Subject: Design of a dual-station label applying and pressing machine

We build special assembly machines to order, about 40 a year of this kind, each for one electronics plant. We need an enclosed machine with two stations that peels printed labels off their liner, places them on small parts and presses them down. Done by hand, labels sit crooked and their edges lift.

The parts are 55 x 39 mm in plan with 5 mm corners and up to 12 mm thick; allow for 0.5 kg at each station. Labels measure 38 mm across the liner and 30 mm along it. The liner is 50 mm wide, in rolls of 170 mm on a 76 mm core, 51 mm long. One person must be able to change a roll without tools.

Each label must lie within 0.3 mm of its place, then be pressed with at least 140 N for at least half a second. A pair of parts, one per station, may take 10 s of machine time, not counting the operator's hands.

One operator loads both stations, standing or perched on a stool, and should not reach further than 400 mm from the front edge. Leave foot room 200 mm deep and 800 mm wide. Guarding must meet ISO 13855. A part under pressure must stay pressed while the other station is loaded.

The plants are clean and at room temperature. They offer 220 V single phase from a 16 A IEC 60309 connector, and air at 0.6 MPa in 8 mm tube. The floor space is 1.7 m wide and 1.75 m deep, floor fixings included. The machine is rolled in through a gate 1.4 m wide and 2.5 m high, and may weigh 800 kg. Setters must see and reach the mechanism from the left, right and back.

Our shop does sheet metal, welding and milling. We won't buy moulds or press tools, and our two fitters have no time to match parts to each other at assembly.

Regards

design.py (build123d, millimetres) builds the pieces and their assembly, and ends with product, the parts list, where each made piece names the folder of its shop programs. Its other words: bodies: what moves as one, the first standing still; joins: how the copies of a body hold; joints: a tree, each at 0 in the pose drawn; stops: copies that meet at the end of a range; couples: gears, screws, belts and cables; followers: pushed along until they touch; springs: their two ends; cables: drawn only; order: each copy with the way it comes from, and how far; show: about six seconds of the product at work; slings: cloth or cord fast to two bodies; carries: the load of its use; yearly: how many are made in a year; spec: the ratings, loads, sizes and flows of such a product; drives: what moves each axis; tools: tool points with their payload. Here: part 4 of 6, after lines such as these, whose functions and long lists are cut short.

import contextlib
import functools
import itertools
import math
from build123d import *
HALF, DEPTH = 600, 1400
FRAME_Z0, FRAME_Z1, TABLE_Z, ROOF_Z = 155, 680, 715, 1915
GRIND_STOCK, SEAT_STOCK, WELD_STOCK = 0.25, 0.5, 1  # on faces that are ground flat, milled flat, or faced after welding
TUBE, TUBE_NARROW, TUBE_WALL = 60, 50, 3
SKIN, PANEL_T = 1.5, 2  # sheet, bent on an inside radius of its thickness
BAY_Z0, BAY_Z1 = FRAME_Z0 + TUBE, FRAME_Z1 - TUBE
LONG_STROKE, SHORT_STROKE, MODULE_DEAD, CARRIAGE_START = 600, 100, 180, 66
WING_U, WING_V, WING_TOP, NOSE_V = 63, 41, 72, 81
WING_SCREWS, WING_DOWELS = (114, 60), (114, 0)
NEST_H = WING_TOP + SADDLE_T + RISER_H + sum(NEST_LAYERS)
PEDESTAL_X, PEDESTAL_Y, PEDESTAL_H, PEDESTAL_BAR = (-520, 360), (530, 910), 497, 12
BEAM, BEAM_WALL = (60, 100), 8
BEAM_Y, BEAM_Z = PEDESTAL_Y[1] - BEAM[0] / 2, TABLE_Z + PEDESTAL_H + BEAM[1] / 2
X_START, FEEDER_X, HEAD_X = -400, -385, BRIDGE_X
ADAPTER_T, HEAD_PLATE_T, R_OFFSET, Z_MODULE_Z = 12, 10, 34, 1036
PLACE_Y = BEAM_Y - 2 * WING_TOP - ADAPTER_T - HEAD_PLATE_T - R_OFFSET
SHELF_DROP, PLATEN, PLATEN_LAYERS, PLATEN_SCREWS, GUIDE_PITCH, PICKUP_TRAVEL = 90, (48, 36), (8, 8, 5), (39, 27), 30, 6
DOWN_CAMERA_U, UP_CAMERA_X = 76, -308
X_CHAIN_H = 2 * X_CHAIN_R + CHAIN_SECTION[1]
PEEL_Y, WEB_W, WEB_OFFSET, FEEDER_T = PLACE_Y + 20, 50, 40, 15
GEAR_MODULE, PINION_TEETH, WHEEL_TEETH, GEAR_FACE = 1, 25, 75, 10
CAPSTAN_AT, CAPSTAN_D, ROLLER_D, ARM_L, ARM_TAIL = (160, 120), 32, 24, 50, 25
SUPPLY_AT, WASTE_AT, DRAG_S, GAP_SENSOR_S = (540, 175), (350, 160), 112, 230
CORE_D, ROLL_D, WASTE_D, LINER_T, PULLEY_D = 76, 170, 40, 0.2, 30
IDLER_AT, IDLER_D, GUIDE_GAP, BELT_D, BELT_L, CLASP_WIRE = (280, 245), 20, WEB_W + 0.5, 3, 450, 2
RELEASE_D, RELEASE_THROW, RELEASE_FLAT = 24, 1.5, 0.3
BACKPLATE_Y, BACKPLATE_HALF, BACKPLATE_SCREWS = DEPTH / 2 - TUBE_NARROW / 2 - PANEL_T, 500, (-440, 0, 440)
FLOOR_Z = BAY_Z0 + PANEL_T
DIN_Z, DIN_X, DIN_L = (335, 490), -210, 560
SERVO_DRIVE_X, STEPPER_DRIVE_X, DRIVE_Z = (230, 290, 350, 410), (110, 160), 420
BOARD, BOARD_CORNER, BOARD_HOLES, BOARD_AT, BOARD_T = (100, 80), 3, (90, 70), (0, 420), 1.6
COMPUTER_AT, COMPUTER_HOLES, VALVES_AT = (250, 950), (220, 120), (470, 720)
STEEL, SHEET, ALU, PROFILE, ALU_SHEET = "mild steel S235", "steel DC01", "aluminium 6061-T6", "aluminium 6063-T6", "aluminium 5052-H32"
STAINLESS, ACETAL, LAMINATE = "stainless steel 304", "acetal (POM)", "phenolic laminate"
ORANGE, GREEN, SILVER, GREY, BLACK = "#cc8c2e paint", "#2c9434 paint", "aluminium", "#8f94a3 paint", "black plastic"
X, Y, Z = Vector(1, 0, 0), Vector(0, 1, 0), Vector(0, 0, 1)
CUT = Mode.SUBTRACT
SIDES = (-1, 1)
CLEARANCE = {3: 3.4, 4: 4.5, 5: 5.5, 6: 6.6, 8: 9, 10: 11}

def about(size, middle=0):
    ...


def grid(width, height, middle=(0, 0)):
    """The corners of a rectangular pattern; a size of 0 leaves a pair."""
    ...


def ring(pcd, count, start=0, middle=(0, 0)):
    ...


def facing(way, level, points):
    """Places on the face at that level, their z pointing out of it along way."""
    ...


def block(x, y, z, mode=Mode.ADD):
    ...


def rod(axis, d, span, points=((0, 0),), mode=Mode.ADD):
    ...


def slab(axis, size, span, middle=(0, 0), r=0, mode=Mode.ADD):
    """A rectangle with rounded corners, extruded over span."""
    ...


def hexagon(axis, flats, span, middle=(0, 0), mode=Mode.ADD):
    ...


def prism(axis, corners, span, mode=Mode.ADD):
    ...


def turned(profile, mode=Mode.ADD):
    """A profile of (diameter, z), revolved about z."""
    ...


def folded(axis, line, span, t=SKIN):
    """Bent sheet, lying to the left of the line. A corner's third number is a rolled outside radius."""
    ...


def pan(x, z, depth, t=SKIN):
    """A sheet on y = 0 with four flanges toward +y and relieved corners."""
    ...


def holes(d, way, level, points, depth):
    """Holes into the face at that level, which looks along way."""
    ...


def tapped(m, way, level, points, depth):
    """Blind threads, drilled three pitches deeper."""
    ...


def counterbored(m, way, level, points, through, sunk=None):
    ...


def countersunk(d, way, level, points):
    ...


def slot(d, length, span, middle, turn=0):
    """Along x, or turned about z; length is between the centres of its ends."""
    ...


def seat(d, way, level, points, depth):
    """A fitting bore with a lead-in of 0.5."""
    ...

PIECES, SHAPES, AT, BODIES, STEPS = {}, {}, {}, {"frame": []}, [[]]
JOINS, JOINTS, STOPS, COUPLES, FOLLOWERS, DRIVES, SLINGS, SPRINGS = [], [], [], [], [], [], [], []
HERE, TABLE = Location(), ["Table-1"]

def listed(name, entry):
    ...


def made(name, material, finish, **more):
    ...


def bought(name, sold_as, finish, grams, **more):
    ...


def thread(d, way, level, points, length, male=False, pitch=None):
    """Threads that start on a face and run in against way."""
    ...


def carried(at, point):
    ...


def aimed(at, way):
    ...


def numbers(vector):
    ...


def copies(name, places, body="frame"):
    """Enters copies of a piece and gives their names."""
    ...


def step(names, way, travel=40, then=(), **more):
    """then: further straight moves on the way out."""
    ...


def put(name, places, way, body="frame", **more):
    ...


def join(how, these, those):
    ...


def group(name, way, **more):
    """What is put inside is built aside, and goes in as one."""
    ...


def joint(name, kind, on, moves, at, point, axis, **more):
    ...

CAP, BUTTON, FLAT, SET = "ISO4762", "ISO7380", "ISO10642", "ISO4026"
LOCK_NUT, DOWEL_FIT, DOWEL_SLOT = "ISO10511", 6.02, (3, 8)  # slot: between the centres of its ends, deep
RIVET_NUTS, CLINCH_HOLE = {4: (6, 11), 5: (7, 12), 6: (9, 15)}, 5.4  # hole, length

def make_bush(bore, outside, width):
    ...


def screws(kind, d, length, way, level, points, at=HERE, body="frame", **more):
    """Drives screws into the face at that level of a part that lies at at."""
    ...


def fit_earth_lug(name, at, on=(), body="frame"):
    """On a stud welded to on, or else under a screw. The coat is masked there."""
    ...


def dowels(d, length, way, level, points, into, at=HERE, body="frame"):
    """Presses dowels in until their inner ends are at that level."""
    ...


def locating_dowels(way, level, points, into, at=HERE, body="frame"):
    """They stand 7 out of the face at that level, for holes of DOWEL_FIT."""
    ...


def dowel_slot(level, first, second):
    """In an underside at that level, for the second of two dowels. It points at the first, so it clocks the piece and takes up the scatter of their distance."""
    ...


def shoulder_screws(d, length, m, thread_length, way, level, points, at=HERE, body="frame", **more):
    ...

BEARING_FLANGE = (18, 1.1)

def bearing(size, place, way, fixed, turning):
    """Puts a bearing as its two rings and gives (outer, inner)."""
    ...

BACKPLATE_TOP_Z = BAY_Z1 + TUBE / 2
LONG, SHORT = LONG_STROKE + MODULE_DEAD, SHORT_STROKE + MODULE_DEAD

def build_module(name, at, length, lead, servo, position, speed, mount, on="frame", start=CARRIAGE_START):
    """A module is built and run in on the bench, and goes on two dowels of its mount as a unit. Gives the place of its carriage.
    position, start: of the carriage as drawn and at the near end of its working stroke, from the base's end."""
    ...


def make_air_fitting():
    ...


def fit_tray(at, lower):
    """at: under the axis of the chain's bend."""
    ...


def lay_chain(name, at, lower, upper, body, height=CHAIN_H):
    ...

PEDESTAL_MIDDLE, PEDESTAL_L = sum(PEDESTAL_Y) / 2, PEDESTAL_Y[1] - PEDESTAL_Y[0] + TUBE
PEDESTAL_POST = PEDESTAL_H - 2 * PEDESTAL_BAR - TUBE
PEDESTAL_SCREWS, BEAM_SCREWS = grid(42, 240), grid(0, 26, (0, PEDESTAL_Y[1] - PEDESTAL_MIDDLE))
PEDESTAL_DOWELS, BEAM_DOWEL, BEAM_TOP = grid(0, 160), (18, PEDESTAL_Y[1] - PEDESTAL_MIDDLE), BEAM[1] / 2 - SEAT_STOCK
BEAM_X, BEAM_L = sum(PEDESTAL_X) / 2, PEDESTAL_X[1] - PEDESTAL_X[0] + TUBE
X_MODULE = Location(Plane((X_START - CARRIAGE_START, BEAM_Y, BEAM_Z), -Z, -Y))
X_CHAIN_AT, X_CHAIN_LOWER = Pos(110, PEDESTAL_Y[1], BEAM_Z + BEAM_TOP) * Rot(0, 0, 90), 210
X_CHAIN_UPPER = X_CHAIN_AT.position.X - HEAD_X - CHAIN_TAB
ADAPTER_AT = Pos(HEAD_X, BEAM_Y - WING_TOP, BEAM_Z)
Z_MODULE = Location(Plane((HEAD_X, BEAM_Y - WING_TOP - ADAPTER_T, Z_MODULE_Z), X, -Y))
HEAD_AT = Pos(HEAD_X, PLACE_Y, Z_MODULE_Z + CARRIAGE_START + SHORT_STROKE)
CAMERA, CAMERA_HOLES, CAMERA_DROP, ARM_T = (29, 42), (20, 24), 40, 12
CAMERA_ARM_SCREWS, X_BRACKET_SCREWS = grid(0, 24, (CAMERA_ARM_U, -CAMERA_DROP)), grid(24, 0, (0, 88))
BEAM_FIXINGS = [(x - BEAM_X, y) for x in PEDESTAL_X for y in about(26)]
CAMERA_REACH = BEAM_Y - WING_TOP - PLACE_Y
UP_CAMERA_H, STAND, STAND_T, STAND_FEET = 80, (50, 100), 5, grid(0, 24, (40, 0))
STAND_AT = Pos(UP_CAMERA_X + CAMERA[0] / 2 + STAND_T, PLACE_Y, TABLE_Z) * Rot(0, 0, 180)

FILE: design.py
@made("Camera stand", PROFILE, SILVER)
def make_camera_stand():
    with BuildPart() as stand:
        block((0, STAND[0]), about(40), (0, STAND_T))
        block((0, STAND_T), about(40), (0, STAND[1]))
        holes(CLEARANCE[3], -X, 0, grid(*CAMERA_HOLES, (0, UP_CAMERA_H)), STAND_T)
        holes(CLEARANCE[5], Z, STAND_T, STAND_FEET, STAND_T)
    return stand.part


def fit_camera(at, wall_t, length, body):
    put("Camera", at, aimed(at, Z), body)
    screws(CAP, 3, length, X, CAMERA[0] / 2 + wall_t, grid(*CAMERA_HOLES), at, body)
    put("Lens", at * Pos(0, 0, CAMERA[1] / 2), aimed(at, Z), body)


# ================================================================ Placing head. The origin is on the R axis, level with the Z carriage. Sizes
SHELF_T, HUB_FLANGE, PICKUP_TOP, GUIDE_SLOT = 10, (-116, -110), -130, 2
SHELF_SCREWS, NEMA17, HOME_SENSOR, HUB_PIN_Z = grid(36, 0, (0, SHELF_T / 2 - SHELF_DROP)), grid(31, 31), (0, -28), -100
PLATEN_FACE = PICKUP_TOP - sum(PLATEN_LAYERS)


@made("Head plate", ALU, SILVER)
def make_head_plate():
    with BuildPart() as plate:
        prism(Y, [(-30, -96), (30, -96), (WING_U + 2, -42), (WING_U + 2, 42), (-WING_U - 2, 42), (-WING_U - 2, -42)], (R_OFFSET, R_OFFSET + HEAD_PLATE_T))
        holes(CLEARANCE[5], -Y, R_OFFSET, grid(*WING_SCREWS), HEAD_PLATE_T)
        holes(5.02, -Y, R_OFFSET, grid(*WING_DOWELS), HEAD_PLATE_T)
        counterbored(4, Y, R_OFFSET + HEAD_PLATE_T, SHELF_SCREWS, HEAD_PLATE_T)
    return plate.part


@made("Motor shelf", ALU, SILVER)
def make_motor_shelf():
    top = SHELF_T - SHELF_DROP
    with BuildPart() as shelf:
        prism(Z, [(-26, R_OFFSET), (-26, -36, 8), (26, -36, 8), (26, R_OFFSET)], (-SHELF_DROP, top))
        seat(22.05, Z, top, [(0, 0)], SHELF_T)  # NEMA 17 pilot
        counterbored(3, -Z, -SHELF_DROP, NEMA17, SHELF_T)
        holes(5, Z, top, [HOME_SENSOR], SHELF_T)  # M5 x 0.5
        tapped(4, Y, R_OFFSET, SHELF_SCREWS, 11)
    return shelf.part


HOLLOW_STEPPER = "hollow-shaft stepper motor NEMA 17, 0.4 N m, 1.5 A"


@bought("R stator", HOLLOW_STEPPER, "#2c2c30 paint", 230, threads=thread(3, -Z, 0, NEMA17, 4.5))
def make_r_stator():
    with BuildPart() as stator:
        slab(Z, (42, 42), (0, 40), r=5)
        rod(Z, 22, (-2, 0))
        block(about(16), (-27, -21), (28, 38))
        rod(Z, 8.1, (-2, 40), mode=CUT)
        rod(Z, 23, (8, 32), mode=CUT)
        holes(3, -Z, 0, NEMA17, 4.5)
    return stator.part


@bought("R rotor", HOLLOW_STEPPER, "steel", 70, threads=thread(5, Z, 46, [(0, 0)], 6))
def make_r_rotor():
    with BuildPart() as rotor:
        turned([(4.2, -60), (7, -60), (8, -59), (8, 8.1), (22, 8.1), (22, 31.9), (8, 31.9), (8, 46), (5, 46), (5, 40), (4.2, 40)])
    return rotor.part


@bought("Rotary fitting", "rotary push-in fitting M5 for 4 mm tube", "brass", 9, threads=thread(5, Z, 0, [(0, 0)], 4, male=True))
def make_rotary_fitting():
    return make_air_fitting()


@bought("Home sensor", "inductive sensor M5 x 0.5, 24 V", "steel", 3, threads=thread(5, Z, 24, [(0, 0)], 24, male=True, pitch=0.5))
def make_home_sensor():
    with BuildPart() as sensor:
        rod(Z, 5, (0, 24))
    return sensor.part


@bought("Sensor nut", "thin nut M5 x 0.5", "brass", 0.5, threads=thread(5, Z, 2.5, [(0, 0)], 2.5, pitch=0.5))
def make_sensor_nut():
    with BuildPart() as nut:
        hexagon(Z, 7, (0, 2.5))
        holes(5, Z, 2.5, [(0, 0)], 2.5)
    return nut.part


@made("Pickup hub", ALU, SILVER)
def make_pickup_hub():
    """The motor's shaft centres the platen. One shoulder screw turns it, in a radial slot; the other runs free and only holds it level."""
    low, high = HUB_FLANGE
    with BuildPart() as hub:
        turned([(8.02, low), (42, low), (42, high), (18, high), (18, -95.5), (17, -95), (8.02, -95)])
        slot(6.02, GUIDE_SLOT, HUB_FLANGE, (GUIDE_PITCH / 2, 0))
        holes(CLEARANCE[6], Z, high, [(-GUIDE_PITCH / 2, 0)], high - low)
        holes(4, X, 9, [(0, HUB_PIN_Z)], 9)
        holes(3, -Y, -9, [(0, HUB_PIN_Z)], 9)
    return hub.part


PICKUP_SPRING = {"wire": 1, "outer": 12, "active_coils": 4, "free_length": 19, "fitted_length": HUB_FLANGE[0] - PICKUP_TOP, "ends": "closed"}
DRAG_SPRING = {"wire": 0.9, "outer": 6.5, "active_coils": 9, "free_length": 24, "fitted_length": 20, "ends": "closed"}  # 7 N on the liner
PINCH_SPRING = {**DRAG_SPRING, "wire": 1.2, "outer": 6.7}  # 24 N on the capstan


def coil(spring):
    return make_bush(spring["outer"] - 2 * spring["wire"], spring["outer"], spring["fitted_length"])


@made("Pickup spring", "spring steel", "steel")
def make_pickup_spring():
    return coil(PICKUP_SPRING)


@made("Port plate", ALU, SILVER)
def make_port_plate():
    t = PLATEN_LAYERS[0]
    with BuildPart() as plate:
        slab(Z, PLATEN, (0, t), r=3)
        holes(8.1, Z, t, [(0, 0)], t)
        holes(10.5, -Z, 0, [(0, 0)], 2)  # for an O-ring 8 x 1.5
        holes(5, Z, t, grid(GUIDE_PITCH, 0), t)
        holes(CLEARANCE[3], Z, t, grid(*PLATEN_SCREWS), t)
    return plate.part


@made("Channel plate", ALU, SILVER)
def make_channel_plate():
    t = PLATEN_LAYERS[1]
    with BuildPart() as plate:
        slab(Z, PLATEN, (0, t), r=3)
        slab(Z, (32, 22), (0, 1.5), r=4.5, mode=CUT)
        holes(8.5, Z, t, [(0, 0)], t)
        holes(CLEARANCE[3], Z, t, grid(*PLATEN_SCREWS), t)
    return plate.part


@made("Platen face", ALU, SILVER)
def make_platen_face():
    t = PLATEN_LAYERS[2]
    with BuildPart() as plate:
        slab(Z, PLATEN, (0, t), r=3)
        holes(1.5, Z, t, [(6 * i, 7 * j) for i in range(-2, 3) for j in range(-1, 2)], t)
        holes(3, Z, t, grid(*PLATEN_SCREWS), t)
    return plate.part


@listed("Shaft seal", {"bought": "ORING 8x1.5"})
def make_shaft_seal():
    with BuildPart() as seal:
        Torus(4.75, 0.75)
    return seal.part

def build_head():
    at = HEAD_AT
    motor_at, levels = at * Pos(0, 0, SHELF_T - SHELF_DROP), [PICKUP_TOP - sum(PLATEN_LAYERS[:k + 1]) for k in range(3)]
    with group("head", -Y):
        put("Head plate", at, Z, "Z")
        put("Motor shelf", at, -Y, "Z")
        screws(CAP, 4, 14, Y, R_OFFSET + HEAD_PLATE_T - 4.5, SHELF_SCREWS, at, "Z")
        motor = step(copies("R stator", motor_at, "Z") + copies("R rotor", motor_at, "R"), Z)
        screws(CAP, 3, 10, -Z, 3.5 - SHELF_DROP, NEMA17, at, "Z")
        put("Rotary fitting", motor_at * Pos(0, 0, 46), Z, "R")
        put("Home sensor", at * Pos(*HOME_SENSOR, HUB_PIN_Z + 2.5), -Z, "Z")
        put("Sensor nut", at * facing(-Z, -SHELF_DROP, [HOME_SENSOR])[0], -Z, "Z")
        with group("pickup", -Z):
            put("Port plate", at * Pos(0, 0, levels[0]), Z, "pickup")
            put("Shaft seal", at * Pos(0, 0, levels[0] + 1), -Z, "pickup")
            put("Channel plate", at * Pos(0, 0, levels[1]), -Z, "pickup")
            put("Platen face", at * Pos(0, 0, levels[2]), -Z, "pickup")
            screws(CAP, 3, 20, Z, PICKUP_TOP, grid(*PLATEN_SCREWS), at, "pickup")
            spring = put("Pickup spring", at * Pos(0, 0, PICKUP_TOP), Z, "R")
            hub = put("Pickup hub", at, Z, "R")
            guides = shoulder_screws(6, HUB_FLANGE[1] - PICKUP_TOP, 5, 7, Z, PICKUP_TOP, grid(GUIDE_PITCH, 0), at, "pickup")
            dowels(3, 26, -Y, -4.5, [(0, HUB_PIN_Z)], hub, at, "R")
        screws(SET, 4, 5, X, 9, [(0, HUB_PIN_Z)], at, "R")
    screws(CAP, 5, 20, -Y, R_OFFSET, grid(*WING_SCREWS), at, "Z")
    joint("R", "hinge", "Z", "R", motor_at, (0, 0, 4), Z, range=[-180, 180])
    joint("pickup", "slide", "R", "pickup", at, (GUIDE_PITCH / 2, 0, sum(HUB_FLANGE) / 2), Z, range=[0, PICKUP_TRAVEL])
    STOPS.append({"joint": "pickup", "at": 0, "between": guides[:1] + hub})
    STOPS.append({"joint": "pickup", "at": PICKUP_TRAVEL, "between": ["Platen face-1", motor[1]]})
    SPRINGS.append({"copy": spring[0], "from": ["pickup", numbers(carried(at, (0, 0, PICKUP_TOP)))], "to": ["R", numbers(carried(at, (0, 0, HUB_FLANGE[0])))]})
    DRIVES.append({"joint": "R", "by": motor, "rated": 0.3, "peak": 0.4, "speed": 360})


def build_gantry():
    for k, x in enumerate(PEDESTAL_X):
        at = Pos(x, PEDESTAL_MIDDLE, TABLE_Z)
        locating_dowels(Z, 0, PEDESTAL_DOWELS, TABLE, at)
        with group(f"pedestal {k + 1}", Z):
            foot = put("Pedestal foot", at, Z)
            posts = join("weld", put("Pedestal post", [Pos(x, y, TABLE_Z + PEDESTAL_BAR + PEDESTAL_POST / 2) for y in PEDESTAL_Y], Z), foot)
            rail = join("weld", put("Pedestal rail", at * Pos(0, 0, PEDESTAL_H - PEDESTAL_BAR - TUBE / 2), Z), posts)
            cap = join("weld", put("Pedestal cap", at * Pos(0, 0, PEDESTAL_H - PEDESTAL_BAR), Z), rail)
            locating_dowels(Z, PEDESTAL_H, [BEAM_DOWEL], cap, at)
        screws(CAP, 10, 30, Z, PEDESTAL_BAR, PEDESTAL_SCREWS, at)
    beam_at = Pos(BEAM_X, PEDESTAL_Y[1], BEAM_Z)
    beam = put("Gantry beam", beam_at, Z)
    screws(CAP, 8, 16, Z, BEAM_WALL - SEAT_STOCK - BEAM[1] / 2, BEAM_FIXINGS, beam_at)
    build_module("X", X_MODULE, LONG, 20, "Servo", HEAD_X - X_START + CARRIAGE_START, 1000, beam)
    fit_tray(X_CHAIN_AT, X_CHAIN_LOWER)
    with group("adapter", -Y):
        adapter = put("Z adapter", ADAPTER_AT, Z, "X")
        put("X chain bracket", ADAPTER_AT, Y, "X")
        screws(BUTTON, 4, 10, Y, PANEL_T, X_BRACKET_SCREWS, ADAPTER_AT, "X")
        put("Camera arm", ADAPTER_AT, -Y, "X")
        screws(CAP, 5, 16, Y, -5.5, CAMERA_ARM_SCREWS, ADAPTER_AT, "X")
    screws(CAP, 5, 16, -Y, 5.5 - ADAPTER_T, grid(*WING_SCREWS[::-1]), ADAPTER_AT, "X")
    lay_chain("X chain", X_CHAIN_AT, X_CHAIN_LOWER, X_CHAIN_UPPER, "X", X_CHAIN_H)
    build_module("Z", Z_MODULE, SHORT, 5, "Brake servo", CARRIAGE_START + SHORT_STROKE, 250, adapter, "X")
    build_head()
    fit_camera(ADAPTER_AT * Pos(DOWN_CAMERA_U, -CAMERA_REACH, -CAMERA_DROP) * Rot(180, 0, 0), ARM_T, 16, "X")


def build_up_camera():
    put("Camera stand", STAND_AT, Z)
    screws(CAP, 5, 16, Z, STAND_T, STAND_FEET, STAND_AT)
    fit_camera(Pos(UP_CAMERA_X, PLACE_Y, TABLE_Z + UP_CAMERA_H), STAND_T, 8, "frame")


# ================================================================ Label feeder. x from the plate's web side, y is s, z is h
FEEDER_AT = Pos(FEEDER_X + WEB_OFFSET, PEEL_Y, TABLE_Z)
MOTOR_AT = (CAPSTAN_AT[0], CAPSTAN_AT[1] + GEAR_MODULE * (PINION_TEETH + WHEEL_TEETH) / 2)
NEMA23, GEAR_SPAN = grid(47.14, 47.14, MOTOR_AT), (1, 1 + GEAR_FACE)
BLADE_W, BLADE_L, BLADE_T, BLADE_BEVEL, BLADE_LAND, BLADE_NOSE = 76, 130, 3, 20, 0.9, 0.5
ARM_W, ARM_H, ARM_LIFT, SPRING_S, SEAT_DEPTH, SLEEVE_D = 10, 18, 6, 22, 2, 12
# Each arm: its pivot, and the way (up or down) that its roller lifts off the liner
ARMS = {"drag": ((DRAG_S + ARM_L, NEST_H + LINER_T + ROLLER_D / 2), 1),
        "pinch": ((CAPSTAN_AT[0] + ARM_L, CAPSTAN_AT[1] - (CAPSTAN_D + ROLLER_D) / 2 - LINER_T), -1)}
SEAT_DROP = ARM_H / 2 + DRAG_SPRING["fitted_length"] - 2 * SEAT_DEPTH + 5
STOP_PIN = Vector(12, -ARM_H / 2 - 2.5).rotate(Axis.Z, -ARM_LIFT)
RELEASE_AT = (ARMS["pinch"][0][0] + ARM_TAIL, ARMS["pinch"][0][1] - ARM_H / 2 - 0.5 - RELEASE_D / 2 + RELEASE_THROW)
EDGE_GUIDE, EDGE_GUIDE_S, EDGE_GUIDE_PITCH = (12, 36, 2), 80, 20
EDGE_GUIDE_AT = grid(GUIDE_GAP + EDGE_GUIDE[0], 0, (-WEB_OFFSET, EDGE_GUIDE_S))
EDGE_GUIDE_SCREWS = [p for at in EDGE_GUIDE_AT for p in grid(0, EDGE_GUIDE_PITCH, at)]
PEEL_BAR_SCREWS, BLADE_SCREWS = grid(50, 0, (82, NEST_H - BLADE_T - 7.5)), grid(44, 0, (-WEB_OFFSET, 62))
LANDING_SCREWS, GAP_SENSOR_H = grid(22, 0, (-22, NEST_H - 9)), NEST_H + 3.5
GAP_SENSOR_SCREWS, SHOE_SCREWS, SHOE_FEET = grid(0, 18, (GAP_SENSOR_S, GAP_SENSOR_H)), [(s, 12) for s in (130, 330, 530)], [(FEEDER_T + 40, s) for s in (180, 480)]
SHOE_DOWELS = [(FEEDER_T + 40, s) for s in (230, 430)]
BELT_Z, GROOVE_D, SET_SCREW_Z, HUB_END = 22, PULLEY_D - BELT_D, 15, 26
CLUTCH_BOSS, CLUTCH_SHOULDER, CLUTCH_SCREW_Z, BRAKE_GAP, BRAKE_SCREW_Z = 18, 17, 5, 2.7, 8
GUARD_S, GUARD_H, GUARD_DEPTH, GUARD_POSTS, POST_D = (112, 372), (74, 192), 30, ((225, 172), (275, 86)), 7.1


def seat_screws(pivot, lift):
    return grid(16, 0, (pivot[0] + SPRING_S, pivot[1] - lift * SEAT_DROP))


def stop_pin(pivot, lift):
    return pivot[0] + STOP_PIN.X, pivot[1] + lift * STOP_PIN.Y


@made("Feeder plate", ALU, SILVER)
def make_feeder_plate():
    shafts, top = [CAPSTAN_AT, SUPPLY_AT, WASTE_AT], NEST_H - 1
    with BuildPart() as plate:
        prism(X, [(100, 0), (570, 0), (570, 205, 15), (260, 278, 20), (135, 278, 15), (100, top, 20), (-44, top), (-44, 215, 10), (100, 90, 30)], (0, FEEDER_T))
        seat(16.01, -X, BEARING_FLANGE[1], shafts, FEEDER_T)  # H7, bored through: the outer rings stand still, and slide in as far as their flanges
        for way, level in ((-X, 0), (X, FEEDER_T)):
            holes(BEARING_FLANGE[0] + 0.5, way, level, shafts, BEARING_FLANGE[1])
        seat(38.15, -X, 0, [MOTOR_AT], FEEDER_T)  # NEMA 23 pilot
        holes(4, -X, 0, NEMA23 + [p for arm in ARMS.values() for p in seat_screws(*arm)], FEEDER_T)
        holes(6, -X, 0, [*[pivot for pivot, _ in ARMS.values()], IDLER_AT, RELEASE_AT], FEEDER_T)
        holes(5, -X, 0, [stop_pin(*arm) for arm in ARMS.values()], FEEDER_T)
        holes(CLEARANCE[5], -X, 0, PEEL_BAR_SCREWS, FEEDER_T)
        holes(CLEARANCE[4], -X, 0, [*LANDING_SCREWS, *GAP_SENSOR_SCREWS, *GUARD_POSTS], FEEDER_T)
        holes(CLEARANCE[6], -X, 0, SHOE_SCREWS, FEEDER_T)
    return plate.part


@made("Feeder shoe", ALU, SILVER)
def make_feeder_shoe():
    with BuildPart() as shoe:
        block((FEEDER_T, FEEDER_T + 50), (110, 550), (0, 24))
        tapped(6, -X, FEEDER_T, SHOE_SCREWS, 17)
        counterbored(8, Z, 24, SHOE_FEET, 24)
        holes(DOWEL_FIT, Z, 24, SHOE_DOWELS[:1], 24)
        dowel_slot(0, *SHOE_DOWELS)
    return shoe.part


@made("Peel bar", ALU, SILVER)
def make_peel_bar():
    top = NEST_H - BLADE_T
    with BuildPart() as bar:
        block((-2 * WEB_OFFSET, 0), (45, 120), (top - 15, top))
        tapped(5, X, 0, PEEL_BAR_SCREWS, 12)
        holes(3, Z, top, BLADE_SCREWS + EDGE_GUIDE_SCREWS, 15)
    return bar.part


def peel_blade(*nose):
    run = (BLADE_T - BLADE_LAND) / math.tan(math.radians(BLADE_BEVEL))
    with BuildPart() as blade:
        prism(X, [(0, 0, *nose), (0, -BLADE_LAND, *nose), (run, -BLADE_T), (BLADE_L, -BLADE_T), (BLADE_L, 0)], about(BLADE_W, -WEB_OFFSET))
        holes(CLEARANCE[3], Z, 0, BLADE_SCREWS + EDGE_GUIDE_SCREWS, BLADE_T)
        countersunk(6.8, Z, 0, BLADE_SCREWS)
    return blade.part


@made("Peel blade", "stainless steel 420", "stainless steel")
def make_peel_blade():
    """The liner turns 137 degrees round its rounded and polished nose."""
    return peel_blade(BLADE_NOSE)


@made("Edge guide", STAINLESS, "stainless steel")
def make_edge_guide():
    """One lies on the blade each side of the web, set to it in its slots."""
    with BuildPart() as guide:
        slab(Z, EDGE_GUIDE[:2], (0, EDGE_GUIDE[2]), r=5)
        for point in grid(0, EDGE_GUIDE_PITCH):
            slot(CLEARANCE[3], 2, (0, EDGE_GUIDE[2]), point)
    return guide.part


@made("Landing pad", "PTFE", "white plastic")
def make_landing_pad():
    top = NEST_H - 0.5
    with BuildPart() as pad:
        block((-68, 0), (-42, -2), (top - 16, top))
        for k in range(-3, 4):  # ridges keep the adhesive from sticking
            block(about(5, 7 * k - WEB_OFFSET), (-42, -2), (top - 1, top), CUT)
        tapped(4, X, 0, LANDING_SCREWS, 12)
    return pad.part


@bought("Gap sensor", "label gap fork sensor, 24 V, metal case", "#c8281e paint", 30, threads=thread(4, X, 0, grid(0, 18), 6))
def make_gap_sensor():
    with BuildPart() as sensor:
        block((-48, 0), about(12), about(28))
        block((-48, -12), about(12), about(4), CUT)
        holes(4, X, 0, grid(0, 18), 6)
    return sensor.part


STEPPER = "stepper motor NEMA 23, 0.9 N m, 2.8 A, shaft 8 x 36"


@bought("Feed stator", STEPPER, "#2c2c30 paint", 520)
def make_feed_stator():
    with BuildPart() as stator:
        slab(Z, (57, 57), (0, 5), r=4)
        with BuildSketch(Plane.XY.offset(5)):
            Rectangle(57, 57)
            with Locations(*grid(57, 57)):
                RectangleRounded(19, 19, 4, mode=CUT)
        extrude(amount=51)
        rod(Z, 38.1, (-1.6, 0))
        holes(5, Z, 5, grid(47.14, 47.14), 5)
        rod(Z, 8.1, (-1.6, 50), mode=CUT)
        rod(Z, 31, (10, 44), mode=CUT)
    return stator.part


@bought("Feed rotor", STEPPER, "steel", 180)
def make_feed_rotor():
    with BuildPart() as rotor:
        turned([(0, -36), (8, -36), (8, 10.1), (30, 10.1), (30, 43.9), (8, 43.9), (8, 49), (0, 49)])
    return rotor.part


BACKLASH, PRESSURE_ANGLE = 0.08, 20


def spur_teeth(teeth, span):
    """Involute teeth, the first on +x."""
    pitch_r = GEAR_MODULE * teeth / 2
    base, tip, root = pitch_r * math.cos(math.radians(PRESSURE_ANGLE)), pitch_r + GEAR_MODULE, pitch_r - 1.25 * GEAR_MODULE

    def involute(r):
        angle = math.acos(min(base / r, 1))
        return math.tan(angle) - angle

    def flank(r, k, side):
        angle = 2 * math.pi * k / teeth + side * ((math.pi * GEAR_MODULE / 2 - BACKLASH) / (2 * pitch_r) + involute(pitch_r) - involute(r))
        return r * math.cos(angle), r * math.sin(angle)

    start = max(base, root)
    radii = (start, (start + tip) / 2, tip)
    with BuildSketch(Plane.XY.offset(span[0])) as wheel:
        with BuildLine():
            for k in range(teeth):
                ThreePointArc(*[flank(r, k, -1) for r in radii])
                Line(flank(tip, k, -1), flank(tip, k, 1))
                ThreePointArc(*[flank(r, k, 1) for r in radii[::-1]])
                gap = [flank(root, k, 1), flank(root, k + 1, -1)]
                Polyline(*([flank(start, k, 1), *gap, flank(start, k + 1, -1)] if start > root else gap))
        make_face()
    extrude(wheel.sketch, span[1] - span[0], dir=Z)


def pulley_rim(start):
    """The outside of a pulley from start to its outer end, with the groove for the round belt."""
    rim, (low, high) = PULLEY_D + 2, about(BELT_D + 0.2, BELT_Z)
    return [(rim, start), (rim, low), (GROOVE_D, low), (GROOVE_D, high), (rim, high), (rim, HUB_END)]


@made("Feed wheel", ALU, SILVER)
def make_feed_wheel():
    """Its boss bears on the bearing's inner ring."""
    with BuildPart() as wheel:
        spur_teeth(WHEEL_TEETH, GEAR_SPAN)
        turned([(0, 0), (10, 0), (10, GEAR_SPAN[1]), *pulley_rim(GEAR_SPAN[1]), (0, HUB_END)])
        holes(8.02, Z, HUB_END, [(0, 0)], HUB_END)
        holes(4, Y, PULLEY_D / 2 + 1, [(0, SET_SCREW_Z)], PULLEY_D / 2 + 1)
    return wheel.part


@made("Feed pinion", "steel C45", "blackened steel")
def make_feed_pinion():
    with BuildPart() as pinion:
        spur_teeth(PINION_TEETH, GEAR_SPAN)
        rod(Z, 20, (GEAR_SPAN[1], 21))
        holes(8.02, Z, 21, [(0, 0)], 21)
        holes(4, Y, 10, [(0, SET_SCREW_Z + 1)], 10)
    return pinion.part


@made("Reel pulley", ALU, SILVER)
def make_reel_pulley():
    with BuildPart() as pulley:
        turned([(CLUTCH_BOSS - 0.03, CLUTCH_SHOULDER), *pulley_rim(CLUTCH_SHOULDER), (CLUTCH_BOSS - 0.03, HUB_END)])
    return pulley.part


# The belt is stretched 7%, pulls with 12 N a strand and slips at 0.16 N m. The clutch slips first, and leaves 4 N on the liner at the bare hub, 1.5 N at a full coil
CLUTCH = "friction slip clutch, bore 8, adjustable, set to 0.08 N m"


@bought("Clutch hub", CLUTCH, "blackened steel", 25, threads=thread(4, Y, 10, [(0, CLUTCH_SCREW_Z)], 6))
def make_clutch_hub():
    with BuildPart() as hub:
        turned([(8.02, 0), (10, 0), (10, 1), (20, 1), (20, 9), (12, 9), (12, HUB_END - 2), (15, HUB_END - 2), (15, HUB_END), (8.02, HUB_END)])
        holes(4, Y, 10, [(0, CLUTCH_SCREW_Z)], 10)
    return hub.part


@bought("Clutch housing", CLUTCH, "steel", 30)
def make_clutch_housing():
    with BuildPart() as housing:
        turned([(12.05, 9), (26, 9), (26, CLUTCH_SHOULDER), (CLUTCH_BOSS, CLUTCH_SHOULDER), (CLUTCH_BOSS, HUB_END), (15.2, HUB_END), (15.2, HUB_END - 2), (12.05, HUB_END - 2)])
    return housing.part


@made("Brake collar", ALU, SILVER)
def make_brake_collar():
    with BuildPart() as collar:
        turned([(8.02, 0), (10, 0), (10, BRAKE_GAP), (26, BRAKE_GAP), (26, 14), (8.02, 14)])
        holes(4, Y, 13, [(0, BRAKE_SCREW_Z)], 13)
    return collar.part


# From the hub's end to the shoulder; k5 under the two bearings only
JOURNAL_END, JOURNAL_D = -FEEDER_T - HUB_END, 8.006
JOURNAL = [(0, JOURNAL_END), (7, JOURNAL_END), (7.98, JOURNAL_END + 0.5), (7.98, -FEEDER_T - 1), (JOURNAL_D, -FEEDER_T - 0.5), (JOURNAL_D, 0), (10, 0)]


CAPSTAN_CORE, CAPSTAN_RUN = CAPSTAN_D - 6, (11, 68.5)


@made("Capstan", "stainless steel 303", "stainless steel")
def make_capstan():
    with BuildPart() as capstan:
        turned([*JOURNAL, (10, CAPSTAN_RUN[0]), (CAPSTAN_CORE, CAPSTAN_RUN[0]), (CAPSTAN_CORE, CAPSTAN_RUN[1]), (CAPSTAN_CORE - 1, 69), (0, 69)])
    return capstan.part


@made("Capstan face", "rubber EPDM", BLACK)
def make_capstan_face():
    """Glued on the capstan and ground to size. Smooth steel would slip on the liner."""
    low, high = CAPSTAN_RUN
    with BuildPart() as face:
        turned([(CAPSTAN_CORE, low), (CAPSTAN_D, low), (CAPSTAN_D, high), (CAPSTAN_CORE, high)])
    return face.part


REEL_THREAD, REEL_FLANGE_T, CORE_W, WASTE_W = (66, 80), 3, WEB_W + 1, WEB_W + 2
REEL_START = WEB_OFFSET - CORE_W / 2 - REEL_FLANGE_T
CLASP_R, CLASP_BEND, CLASP_LEGS, CLASP_TOP = (WASTE_D - CLASP_WIRE) / 2, 4, (45, 20), WASTE_W - 5.5


@made("Reel shaft", "stainless steel 303", "stainless steel", threads=thread(8, Z, REEL_THREAD[1], [(0, 0)], REEL_THREAD[1] - REEL_THREAD[0], male=True))
def make_reel_shaft():
    end = REEL_THREAD[1]
    with BuildPart() as shaft:
        turned([*JOURNAL, (10, 2), (17, 2), (17, REEL_START), (8, REEL_START), (8, end - 0.8), (6.4, end), (0, end)])
    return shaft.part


@made("Supply hub", ACETAL, "#8cd070 plastic")
def make_supply_hub():
    """Shorter than the roll's core, so that the nut clamps the core between the flanges."""
    width = CORE_W - 0.3
    with BuildPart() as hub:
        turned([(8.2, 0), (CORE_D - 2, 0), (CORE_D - 0.2, 1), (CORE_D - 0.2, width - 1), (CORE_D - 2, width), (8.2, width)])
    return hub.part


@made("Waste hub", ACETAL, BLACK)
def make_waste_hub():
    drum, shoulder = WASTE_D - 2 * CLASP_WIRE, CLASP_TOP - 0.5
    with BuildPart() as hub:
        turned([(8.2, 0), (drum, 0), (drum, shoulder), (16, shoulder), (16, WASTE_W), (8.2, WASTE_W)])
        holes(CLASP_WIRE + 0.2, Z, shoulder, [(CLASP_R - 2 * CLASP_BEND - 0.1, 0)], CLASP_LEGS[1] + 1)
    return hub.part


@made("Liner clasp", STAINLESS, "stainless steel")
def make_liner_clasp():
    """Its long leg nips the liner's tail on the hub, and the outer flange keeps it in. Pulled out, it leaves the coil loose."""
    inner = CLASP_R - 2 * CLASP_BEND
    with BuildPart() as clasp:
        with BuildLine(Plane.XZ) as wire:
            Line((CLASP_R, CLASP_TOP - CLASP_LEGS[0]), (CLASP_R, CLASP_TOP))
            ThreePointArc((CLASP_R, CLASP_TOP), (CLASP_R - CLASP_BEND, CLASP_TOP + CLASP_BEND), (inner, CLASP_TOP))
            Line((inner, CLASP_TOP), (inner, CLASP_TOP - CLASP_LEGS[1]))
        with BuildSketch(Plane((CLASP_R, 0, CLASP_TOP - CLASP_LEGS[0]))):
            Circle(CLASP_WIRE / 2)
        sweep(path=wire.wire())
    return clasp.part


def reel_flange(d):
    with BuildPart() as flange:
        rod(Z, d, (0, REEL_FLANGE_T))
        holes(8.2, Z, REEL_FLANGE_T, [(0, 0)], REEL_FLANGE_T)
        holes(d // 5, Z, REEL_FLANGE_T, ring(0.66 * d, 6), REEL_FLANGE_T)
    return flange.part


@made("Supply flange", ALU_SHEET, SILVER)
def make_supply_flange():
    return reel_flange(204)


@made("Waste flange", ALU_SHEET, SILVER)
def make_waste_flange():
    return reel_flange(120)


@bought("Reel nut", "knurled thumb nut M8", "blackened steel", 25, threads=thread(8, Z, 8, [(0, 0)], 8))
def make_reel_nut():
    return make_bush(8, 30, 8)


@bought("Label roll", "roll of die-cut labels on a 76 mm core", "#ece6c8 plastic", 750, material="card", prop=True)
def make_label_roll():
    with BuildPart() as roll:
        rod(Z, ROLL_D, about(WEB_W, CORE_W / 2))
        rod(Z, CORE_D + 6, (0, CORE_W))
        holes(CORE_D, Z, CORE_W, [(0, 0)], CORE_W)
    return roll.part


def wrapped(circles):
    """The corners of a band that runs round circles (s, h, r): r is positive where the circle lies to its left."""
    runs = []
    for (*a, ra), (*b, rb) in zip(circles, circles[1:]):
        a, b = Vector(*a), Vector(*b)
        way = (b - a).normalized().rotate(Axis.Z, -math.degrees(math.asin((rb - ra) / (b - a).length)))
        runs.append((a - Z.cross(way) * ra, b - Z.cross(way) * rb, way))
    corners = [p + u * ((q - p).cross(v).Z / u.cross(v).Z) for (p, _, u), (q, _, v) in zip(runs, runs[1:])]
    radii = [r if r > 0 else LINER_T - r for *_, r in circles[1:-1]]
    return [tuple(runs[0][0])[:2], *[(c.X, c.Y, r) for c, r in zip(corners, radii)], tuple(runs[-1][1])[:2]]


@bought("Liner", "backing liner of the label roll, 50 wide", "#ece6c8 plastic", 8, material="card", prop=True, flexible=True)
def make_liner():
    nose = BLADE_NOSE + 0.05
    path = [(*SUPPLY_AT, ROLL_D / 2 + LINER_T), (*IDLER_AT, IDLER_D / 2 + LINER_T), (DRAG_S, ARMS["drag"][0][1], -ROLLER_D / 2),
            (BLADE_NOSE, NEST_H - nose, nose + LINER_T), (*CAPSTAN_AT, CAPSTAN_D / 2 + LINER_T), (*WASTE_AT, WASTE_D / 2 + LINER_T)]
    with BuildPart() as liner:
        folded(X, wrapped(path), about(WEB_W, -WEB_OFFSET), LINER_T)
    return liner.part


BELT_SPAN = math.dist(CAPSTAN_AT, WASTE_AT)  # a path of 483


@bought("Reel belt", f"polyurethane round belt {BELT_D} x {BELT_L}", "#3cb04c plastic", 4, material="TPU")
def make_reel_belt():
    with BuildPart() as belt:
        with BuildSketch(mode=Mode.PRIVATE) as loop:
            SlotCenterToCenter(BELT_SPAN, PULLEY_D)
        path = loop.sketch.face().outer_wire()
        with BuildSketch(Plane(path @ 0, z_dir=path % 0)):
            Circle(BELT_D / 2)
        sweep(path=path)
    return belt.part


@made("Gear guard", SHEET, "#d8b820 paint")
def make_gear_guard():
    with BuildPart() as guard:
        pan(GUARD_S, GUARD_H, GUARD_DEPTH - 0.5)
        holes(POST_D, -Y, 0, GUARD_POSTS, SKIN)
    return guard.part


@listed("Guard post", {"bought": f"STANDOFF M4x{GUARD_DEPTH}"})
def make_guard_post():
    return make_bush(4, POST_D, GUARD_DEPTH)


@made("Roller arm", ALU, SILVER)
def make_roller_arm():
    with BuildPart() as arm:
        slab(X, (ARM_L + ARM_TAIL + 12, ARM_H), about(ARM_W), ((ARM_TAIL - ARM_L - 2) / 2, 0), 3)
        holes(SLEEVE_D, X, ARM_W / 2, [(0, 0)], ARM_W)
        holes(6, X, ARM_W / 2, [(-ARM_L, 0)], ARM_W)
        holes(7, -Z, -ARM_H / 2, [(0, SPRING_S)], SEAT_DEPTH)
    return arm.part


@made("Pivot sleeve", "brass C360", "brass")
def make_pivot_sleeve():
    """Pressed into its arm. It is as long as the roller, and so holds that square to the web."""
    with BuildPart() as sleeve:
        turned([(8, 0), (SLEEVE_D - 0.6, 0), (SLEEVE_D + 0.04, 0.3), (SLEEVE_D + 0.04, ARM_W + 0.3), (SLEEVE_D + 2, ARM_W + 0.3), (SLEEVE_D + 2, 59.6), (8, 59.6)])
    return sleeve.part


@made("Release cam", ACETAL, "#c4181c plastic")
def make_release_cam():
    """Half a turn lifts the pinch roller 4 off the capstan; past its highest point it rests on a flat and stays."""
    with BuildPart() as cam:
        rod(Z, RELEASE_D, (0, ARM_W + 1), [(0, RELEASE_THROW)])
        block(about(RELEASE_D), (RELEASE_D / 2 + RELEASE_THROW - RELEASE_FLAT, RELEASE_D), (0, ARM_W + 1), CUT)
        slab(Z, (38, 14), (ARM_W + 1, 19.6), r=5)
        holes(8.1, Z, 19.6, [(0, 0)], 19.6)
    return cam.part


@made("Guide roller", ACETAL, "white plastic")
def make_guide_roller():
    """It keeps the web in the gap sensor's slot however small the roll, and its flanges lead the web's edges."""
    flange, (near, far) = IDLER_D + 8, about(GUIDE_GAP, WEB_OFFSET - 0.2)
    with BuildPart() as roller:
        turned([(8.1, 0), (flange, 0), (flange, near), (IDLER_D, near), (IDLER_D, far), (flange, far), (flange, 69.6), (8.1, 69.6)])
    return roller.part


@made("Spring seat", ALU, SILVER)
def make_spring_seat():
    with BuildPart() as cleat:
        block(about(ARM_W + 1), about(26), about(10))
        holes(7, Z, 5, [(0, 0)], SEAT_DEPTH)
        holes(CLEARANCE[4], X, ARM_W / 2 + 0.5, grid(16, 0), ARM_W + 1)
    return cleat.part


@made("Drag spring", "spring steel", "steel")
def make_drag_spring():
    return coil(DRAG_SPRING)


@made("Pinch spring", "spring steel", "steel")
def make_pinch_spring():
    return coil(PINCH_SPRING)


@bought("Reel brake", "self-adhesive felt ring 19 x 26 x 3", "#d8d4c8 plastic", 0.3, material="felt")
def make_reel_brake():
    """The supply reel's collar squeezes it by a tenth, and so the reel doesn't run on."""
    return make_bush(19, 26, 3)


@made("Drag roller", ACETAL, "white plastic")
def make_drag_roller():
    """Its two ribs touch only the liner's margins."""
    waist = ROLLER_D - 3
    with BuildPart() as roller:
        turned([(8.1, 0), (ROLLER_D, 0), (ROLLER_D, 9), (waist, 9), (waist, 50), (ROLLER_D, 50), (ROLLER_D, 59.6), (8.1, 59.6)])
    return roller.part


@bought("Pinch roller", "urethane roller 24 x 60 with plain bush, bore 8", "#c8641e plastic", 35)
def make_pinch_roller():
    return make_bush(8.1, ROLLER_D, 59.6)

def build_feeder():
    at, thick = FEEDER_AT, FEEDER_T

    def web_side(point, z=0):
        return at * facing(-X, -z, [point])[0]

    def gear_side(point, z=0):
        return at * facing(X, thick + z, [point])[0]

    def shaft(piece, point, body):
        """Each bearing is pressed on by its inner ring, the first before the shaft goes into the plate."""
        with group(f"{body} shaft", -X, travel=50):
            spindle = put(piece, web_side(point), -X, body)
            if piece == "Capstan":
                join("glue", put("Capstan face", web_side(point), -X, body, travel=60), spindle)
            join("press", bearing("688", web_side(point, -5), X, "frame", body)[1], spindle)
        join("press", bearing("688", gear_side(point, -5), X, "frame", body)[1], spindle)
        joint(body, "hinge", "frame", body, web_side(point), (0, 0, -2.5), Z)
        return spindle

    def hub(piece, point, body, turn=0, level=SET_SCREW_Z, length=8):
        place = gear_side(point) * Rot(0, 0, turn)
        fitted = put(piece, place, X, body)
        screws(SET, 4, length, Y, 4 + length, [(0, level)], place, body)
        return fitted

    locating_dowels(Z, 0, SHOE_DOWELS, TABLE, at)
    with group("feeder", Z):
        plate = put("Feeder plate", at, Z)
        put("Feeder shoe", at, X)
        screws(CAP, 6, 30, -X, 0, SHOE_SCREWS, at)
        put("Peel bar", at, -X)
        screws(CAP, 5, 25, X, thick, PEEL_BAR_SCREWS, at)
        put("Peel blade", at * Pos(0, 0, NEST_H), Z)
        screws(FLAT, 3, 10, Z, NEST_H - 0.04, BLADE_SCREWS, at)
        put("Edge guide", [at * p for p in facing(Z, NEST_H, EDGE_GUIDE_AT)], Z)
        screws(BUTTON, 3, 12, Z, NEST_H + EDGE_GUIDE[2], EDGE_GUIDE_SCREWS, at)
        put("Guide roller", web_side(IDLER_AT, 0.2), -X, "guide roller")
        shoulder_screws(8, 70, 6, 9, -X, 0, [IDLER_AT], at)
        put("Landing pad", at, -X)
        screws(CAP, 4, 25, X, thick, LANDING_SCREWS, at)
        put("Gap sensor", at * Pos(0, GAP_SENSOR_S, GAP_SENSOR_H), -X)
        screws(CAP, 4, 20, X, thick, GAP_SENSOR_SCREWS, at)
        motor = step(copies("Feed stator", web_side(MOTOR_AT)) + copies("Feed rotor", web_side(MOTOR_AT), "feed rotor"), -X)
        screws(CAP, 4, 14, -X, -5, NEMA23, at)
        shaft("Capstan", CAPSTAN_AT, "label feed")
        wheel = hub("Feed wheel", CAPSTAN_AT, "label feed", 90)
        pinion = hub("Feed pinion", MOTOR_AT, "feed rotor", 90, SET_SCREW_Z + 1, 6)
        slope = math.degrees(math.atan2(WASTE_AT[1] - CAPSTAN_AT[1], WASTE_AT[0] - CAPSTAN_AT[0]))
        for reel, point, width in (("Waste", WASTE_AT, WASTE_W), ("Supply", SUPPLY_AT, CORE_W)):
            body, inside = f"{reel.lower()} reel", web_side(point, REEL_START + REEL_FLANGE_T)
            shaft("Reel shaft", point, body)
            put(f"{reel} flange", web_side(point, REEL_START), -X, body)
            if reel == "Supply":
                join("glue", put("Reel brake", gear_side(point), X), plate)
                hub("Brake collar", point, body, level=BRAKE_SCREW_Z)
                put("Supply hub", inside, -X, body)
                put("Label roll", inside, -X, body)
            else:
                with group("clutch", X):
                    clutch = step(copies("Clutch hub", gear_side(point), body) + copies("Clutch housing", gear_side(point), "waste clutch"), X)
                    pulley = join("press", put("Reel pulley", gear_side(point), X, "waste clutch"), clutch[1:])
                screws(SET, 4, 6, Y, 10, [(0, CLUTCH_SCREW_Z)], gear_side(point), body)
                for piece in ("Waste hub", "Liner clasp"):
                    put(piece, inside * Rot(0, 0, 90 - slope), -X, body, travel=WASTE_W)
            put(f"{reel} flange", inside * Pos(0, 0, width), -X, body)
            put("Reel nut", inside * Pos(0, 0, width + REEL_FLANGE_T), -X, body)
        belt = copies("Reel belt", gear_side(CAPSTAN_AT, BELT_Z) * Rot(0, 0, slope) * Pos(BELT_SPAN / 2, 0, 0))
        STEPS[-1].append({"put": belt, "in_place": "wound"})
        with group("gear guard", X):
            face = at * Pos(thick + GUARD_DEPTH, 0, 0) * Rot(0, 0, 90)
            guard = put("Gear guard", face, X)
            join("press", put("Guard post", [face * p for p in facing(Y, 0, GUARD_POSTS)], X), guard)
        screws(CAP, 4, 25, -X, 0, GUARD_POSTS, at)
        for name, (pivot, lift) in ARMS.items():
            arm, roller = f"{name} arm", f"{name} roller"
            place = at * Pos(-ARM_W / 2 - 0.5, *pivot) * Rot(0, 90 - 90 * lift, 0)
            pin = dowels(5, 20, -X, 10, [stop_pin(pivot, lift)], plate, at)
            with group(arm, -X):
                lever = put("Roller arm", place, -X, arm)
                join("press", put("Pivot sleeve", web_side(pivot, 0.2), -X, arm), lever)
            shoulder_screws(8, 60, 6, 9, -X, 0, [pivot], at)
            foot = 5 - SEAT_DEPTH - SEAT_DROP
            spring = put(f"{name.title()} spring", place * Pos(0, SPRING_S, foot), aimed(place, -Z), travel=6)
            put("Spring seat", place * Pos(0, SPRING_S, -SEAT_DROP), aimed(place, -Z), travel=6)
            screws(BUTTON, 4, 20, -X, -ARM_W - 1, seat_screws(pivot, lift), at)
            centre = (pivot[0] - ARM_L, pivot[1])
            rolling = put(f"{name.title()} roller", web_side(centre, ARM_W + 0.7), -X, roller)
            shoulder_screws(8, 60, 6, 9, -X, -ARM_W - 0.5, [centre], at, arm)
            joint(arm, "hinge", "frame", arm, place, (0, 0, 0), -X, range=[0, ARM_LIFT])
            joint(roller, "hinge", arm, roller, web_side(centre), (0, 0, WEB_OFFSET), Z)
            STOPS.append({"joint": arm, "at": ARM_LIFT, "between": lever + pin})
            SPRINGS.append({"copy": spring[0], "from": ["frame", numbers(carried(place, (0, SPRING_S, foot)))], "to": [arm, numbers(carried(place, (0, SPRING_S, SEAT_DEPTH - ARM_H / 2)))]})
        release = put("Release cam", web_side(RELEASE_AT, 0.2), -X, "pinch release")
        shoulder_screws(8, 20, 6, 9, -X, 0, [RELEASE_AT], at)
        STEPS[-1].append({"put": copies("Liner", at), "in_place": "threaded"})
    screws(CAP, 8, 30, Z, 24 - 8.5, SHOE_FEET, at)
    joint("feed rotor", "hinge", "frame", "feed rotor", web_side(MOTOR_AT), (0, 0, 4), Z)
    COUPLES.append({"follows": "feed rotor", "drive": "label feed", "ratio": -WHEEL_TEETH / PINION_TEETH, "between": pinion + wheel})
    joint("guide roller", "hinge", "frame", "guide roller", web_side(IDLER_AT), (0, 0, WEB_OFFSET), Z)
    joint("pinch release", "hinge", "frame", "pinch release", web_side(RELEASE_AT), (0, 0, ARM_W), Z, holds_by="hand")
    FOLLOWERS.append({"joint": "pinch arm", "between": lever + release, "toward": -1})
    # The belt drives the clutch a quarter faster than the bare hub can wind, and the clutch slips. The liner alone turns the supply reel and the idle rollers
    joint("waste clutch", "hinge", "waste reel", "waste clutch", gear_side(WASTE_AT), (0, 0, CLUTCH_SHOULDER), Z, holds_by=clutch)
    COUPLES.append({"follows": "waste reel", "drive": "label feed", "between": pulley + wheel, "belt": belt[0]})
    COUPLES.append({"follows": "pinch roller", "drive": "label feed", "between": [*rolling, "Capstan face-1"], "friction": True})
    DRIVES.append({"joint": "label feed", "by": motor, "rated": 1.6, "peak": 2.5, "speed": 540})


# ================================================================ Controls. On the backplate: x and z as in the machine, y from its face. Sizes
DIN_SCREWS = [(DIN_X + u, 0) for u in (-260, 0, 260)]
DUCT_Z, DUCT_L, DUCT_SCREWS = (255, 585), 940, (-380, 60, 380)
SERVO_DRIVE, STEPPER_DRIVE, WINDOW_AT = (46, 130, 160), (34, 76, 118), (270, 535)
# Rail devices: what is sold, finish, grams, (width, depth, height), row, x
RAIL_DEVICES = {
    "Breaker": ("circuit breaker with residual current trip, 2 poles, 230 V C16, 30 mA type F", "white plastic", 220, (36, 68, 84), 0, (-462,)),
    "Contactor": ("safety contactor 230 V 18 A, coil 24 V", "#4c4c50 plastic", 480, (45, 86, 78), 0, (-410, -358)),
    "Terminal block": ("rail terminal block, 20 ways with earth, 250 V 24 A", "#9a9a9e plastic", 260, (104, 68, 64), 0, (-272,)),
    "Power supply": ("rail power supply 230 V to 24 V 10 A", SILVER, 800, (46, 112, 110), 0, (-180, -125)),
    "Fuse block": ("rail fuse terminal block, 10 ways, 24 V, fuses 5 x 20 of 1 to 6.3 A", "#9a9a9e plastic", 190, (64, 68, 64), 0, (-66,)),
    "Drive breaker": ("circuit breaker 2 poles, 230 V C10", "white plastic", 220, (36, 68, 84), 0, (-10,)),
    "Supply breaker": ("circuit breaker 2 poles, 230 V C6", "white plastic", 220, (36, 68, 84), 0, (30,)),
    "Controller": ("motion controller, 8 axes, 32 inputs, 32 outputs, 24 V", "#2c2c30 plastic", 600, (160, 76, 92), 1, (-402,)),
    "Safety relay": ("safety relay, two channels, 24 V", "#d8b820 plastic", 220, (45, 110, 98), 1, (-285,)),
    "Network switch": ("Ethernet switch, 5 ports with power over Ethernet, 24 V", "#2c4c9c paint", 250, (30, 80, 100), 1, (-225,)),
    "Light controller": ("LED light controller, 4 channels, 24 V", "#2c2c30 paint", 300, (48, 84, 100), 1, (-160,)),
    "Safety controller": ("safety controller for two light curtains and two-hand start, 15 ms, 24 V", "#d8b820 plastic", 240, (45, 110, 98), 1, (-110,)),
}


def drive_screws(x, size):
    return grid(0, size[2] + 12, (x, DRIVE_Z))


DRIVE_SCREWS = [p for x in SERVO_DRIVE_X for p in drive_screws(x, SERVO_DRIVE)] + [p for x in STEPPER_DRIVE_X for p in drive_screws(x, STEPPER_DRIVE)]
RAIL_SCREWS, DUCT_FIXINGS = [(x, z) for z in DIN_Z for x, _ in DIN_SCREWS], [(x, z) for z in DUCT_Z for x in DUCT_SCREWS]
EARTH_AT, FRAME_EARTH_AT, TABLE_EARTH_AT, WINDOW_SIZE = (-400, 416), (-240, 540), (-230, 510), (380, 36)
BACKPLATE_NUTS, FLOOR_NUTS = [*DRIVE_SCREWS, *RAIL_SCREWS, *DUCT_FIXINGS, EARTH_AT], [*grid(*COMPUTER_HOLES, COMPUTER_AT), FRAME_EARTH_AT]


@made("Backplate", "galvanised steel DX51D", "zinc steel")
def make_backplate():
    foot = DEPTH / 2 - BACKPLATE_Y
    with BuildPart() as plate:
        folded(X, [(0, BAY_Z1 + 45), (0, FLOOR_Z), (foot + 15, FLOOR_Z)], about(2 * BACKPLATE_HALF), PANEL_T)
        holes(CLEARANCE[5], -Y, 0, [(x, BACKPLATE_TOP_Z) for x in BACKPLATE_SCREWS], PANEL_T)
        holes(CLEARANCE[5], -Z, FLOOR_Z, [(x, foot) for x in BACKPLATE_SCREWS], PANEL_T)
        holes(CLINCH_HOLE, -Y, 0, BACKPLATE_NUTS, PANEL_T)
        holes(4.2, -Y, 0, grid(*BOARD_HOLES, BOARD_AT), PANEL_T)
        slab(Y, WINDOW_SIZE, (0, PANEL_T), WINDOW_AT, 10, CUT)
    return plate.part


@bought("Equipment rail", "top-hat rail EN 60715, 35 x 7.5", "zinc steel", 135)
def make_equipment_rail():
    upper = [(0, 13.5), (-6.5, 13.5), (-6.5, 17.5), (-7.5, 17.5), (-7.5, 12.5), (-1, 12.5)]
    with BuildPart() as rail:
        prism(X, upper + [(y, -z) for y, z in upper[::-1]], about(DIN_L, DIN_X))
        holes(CLEARANCE[4], Y, 0, DIN_SCREWS, 1)
    return rail.part


def rail_device(size):
    """A case with terminal steps above and below, and a clip for the 35 mm rail."""
    width, depth, height = size
    upper = [(-7.5, 17.5), (-6.5, 17.5), (-6.5, 16.9), (-4.5, 16.9), (-4.5, height / 2), (-0.7 * depth, height / 2), (-0.7 * depth, 0.27 * height), (-depth, 0.27 * height)]
    with BuildPart() as device:
        prism(X, upper + [(y, -z) for y, z in upper[::-1]], about(width))
        ways = int(width // 10)
        holes(5, -Y, -0.7 * depth, [(10 * (k - (ways - 1) / 2), s * 0.385 * height) for k in range(ways) for s in SIDES], 3)
    return device.part


for device, (sold_as, finish, grams, size, _, _) in RAIL_DEVICES.items():
    bought(device, sold_as, finish, grams)(functools.partial(rail_device, size))


def drive_case(size):
    width, depth, height = size
    with BuildPart() as drive:
        block(about(width), (-depth, 0), about(height))
        block(about(width), (-3, 0), about(height + 24))
        block((2 - width / 2, -3), (-depth - 10, -depth), (-0.44 * height, 0.1 * height))  # power plugs
        block((3, width / 2 - 3), (-depth - 8, -depth), (-0.3 * height, 0.3 * height))  # signal plugs
        holes(CLEARANCE[4], Y, 0, grid(0, height + 12), 3)
    return drive.part


@bought("Servo drive", "AC servo drive 230 V 400 W, 8.4 A peak, with safe torque off and safe stop 2", "#d8d8d4 plastic", 850)
def make_servo_drive():
    return drive_case(SERVO_DRIVE)


@bought("Stepper drive", "stepper drive 24 V 4 A", "#2c2c30 paint", 250)
def make_stepper_drive():
    return drive_case(STEPPER_DRIVE)


@bought("Wiring duct", "slotted wiring duct 40 x 50", "#9a9a9e plastic", 330, material="PVC")
def make_wiring_duct():
    with BuildPart() as duct:
        block(about(DUCT_L), (-50, 0), about(40))
        block(about(DUCT_L), (-50, -2), about(36), CUT)
        with Locations(*[(20 * k, -32, 0) for k in range(-23, 24)]):
            Box(10, 36, 40, mode=CUT)
        holes(CLEARANCE[4], Y, 0, [(x, 0) for x in DUCT_SCREWS], 2)
    return duct.part


@made("Interface board", "FR4", "green plastic")
def make_interface_board():
    with BuildPart() as board:
        slab(Z, BOARD, (0, BOARD_T), r=BOARD_CORNER)
        holes(3.2, Z, BOARD_T, grid(*BOARD_HOLES), BOARD_T)
    return board.part


@listed("Standoff", {"bought": "STANDOFF M3x10"})
def make_standoff():
    return make_bush(3, 4.2, 10)


@bought("Computer", "fanless vision computer, 24 V 60 W", "#2c2c30 paint", 2600)
def make_computer():
    with BuildPart() as computer:
        block(about(COMPUTER_HOLES[0] + 16), about(150), (0, 3))
        block(about(200), about(170), (0, 70))
        with Locations(*[(12 * k, 0, 70) for k in range(-7, 8)]):
            Box(6, 170, 16, mode=CUT)
        holes(CLEARANCE[4], Z, 3, grid(*COMPUTER_HOLES), 3)
    return computer.part


VALVE_SCREWS, VALVE_PITCH = grid(0, 150), 22


@bought("Valve bank", "manifold with two 5/3 valves that vent at rest, two precision regulators and three vacuum ejectors with switches, 24 V", "#303034 plastic", 950)
def make_valve_bank():
    with BuildPart() as bank:
        block(about(70), about(166), (0, 22))
        with Locations(*[(0, VALVE_PITCH * k, 42) for k in range(-2, 3)]):
            Box(84, 19, 40)
        rod(Z, 8, (62, 70), [(u, VALVE_PITCH * k) for k in range(-2, 3) for u in about(30)])
        holes(CLEARANCE[5], Z, 22, VALVE_SCREWS, 22)
    return bank.part


@bought("Edge trim", "self-adhesive edge trim for 2 mm sheet, 0.8 m", BLACK, 15, material="rubber EPDM")
def make_edge_trim():
    width, height = WINDOW_SIZE
    with BuildPart() as trim:
        slab(Y, WINDOW_SIZE, (0, PANEL_T + 1), r=10)
        slab(Y, (width + 8, height + 8), (-1, 0), r=14)
        slab(Y, (width - 2, height - 2), (-1, PANEL_T + 1), r=9, mode=CUT)
    return trim.part


def build_controls():
    at = Pos(0, BACKPLATE_Y, 0)
    with group("backplate", -Y, travel=60, then=[(0, 0, 500)]):
        plate = put("Backplate", at, Z)
        join("press", put("Standoff", [at * p for p in facing(-Y, PANEL_T, grid(*BOARD_HOLES, BOARD_AT))], Y), plate)
        join("press", put("Clinch nut", [at * p for p in facing(Y, PANEL_T, BACKPLATE_NUTS)], Y), plate)
        join("glue", put("Edge trim", at * Pos(WINDOW_AT[0], 0, WINDOW_AT[1]), -Y), plate)
        rails = put("Equipment rail", [at * Pos(0, 0, z) for z in DIN_Z], -Y)
        screws(BUTTON, 4, 6, -Y, -1, RAIL_SCREWS, at)
        put("Wiring duct", [at * Pos(0, 0, z) for z in DUCT_Z], -Y)
        screws(BUTTON, 4, 6, -Y, -2, DUCT_FIXINGS, at)
        for name, (*_, row, places) in RAIL_DEVICES.items():
            join("snap", put(name, [at * Pos(x, 0, DIN_Z[row]) for x in places], -Y), rails[row:row + 1])
        put("Servo drive", [at * Pos(x, 0, DRIVE_Z) for x in SERVO_DRIVE_X], -Y)
        put("Stepper drive", [at * Pos(x, 0, DRIVE_Z) for x in STEPPER_DRIVE_X], -Y)
        screws(BUTTON, 4, 8, -Y, -3, DRIVE_SCREWS, at)
        fit_earth_lug("backplate", at * facing(-Y, 0, [EARTH_AT])[0])
        put("Interface board", at * facing(-Y, PANEL_T - 10, [BOARD_AT])[0], -Y)
        screws(BUTTON, 3, 8, -Y, PANEL_T - 10 - BOARD_T, grid(*BOARD_HOLES, BOARD_AT), at)
    screws(BUTTON, 5, 12, -Y, BACKPLATE_Y, [(x, BACKPLATE_TOP_Z) for x in BACKPLATE_SCREWS], travel=60)
    screws(BUTTON, 5, 16, Z, FLOOR_Z + PANEL_T, [(x, DEPTH / 2) for x in BACKPLATE_SCREWS])
    put("Computer", Pos(*COMPUTER_AT, FLOOR_Z), Z)
    screws(BUTTON, 4, 8, Z, FLOOR_Z + 3, grid(*COMPUTER_HOLES, COMPUTER_AT))


# ================================================================ Table
LIFTING_HOLES = grid(924, DEPTH - 2 * 104, (0, DEPTH / 2))
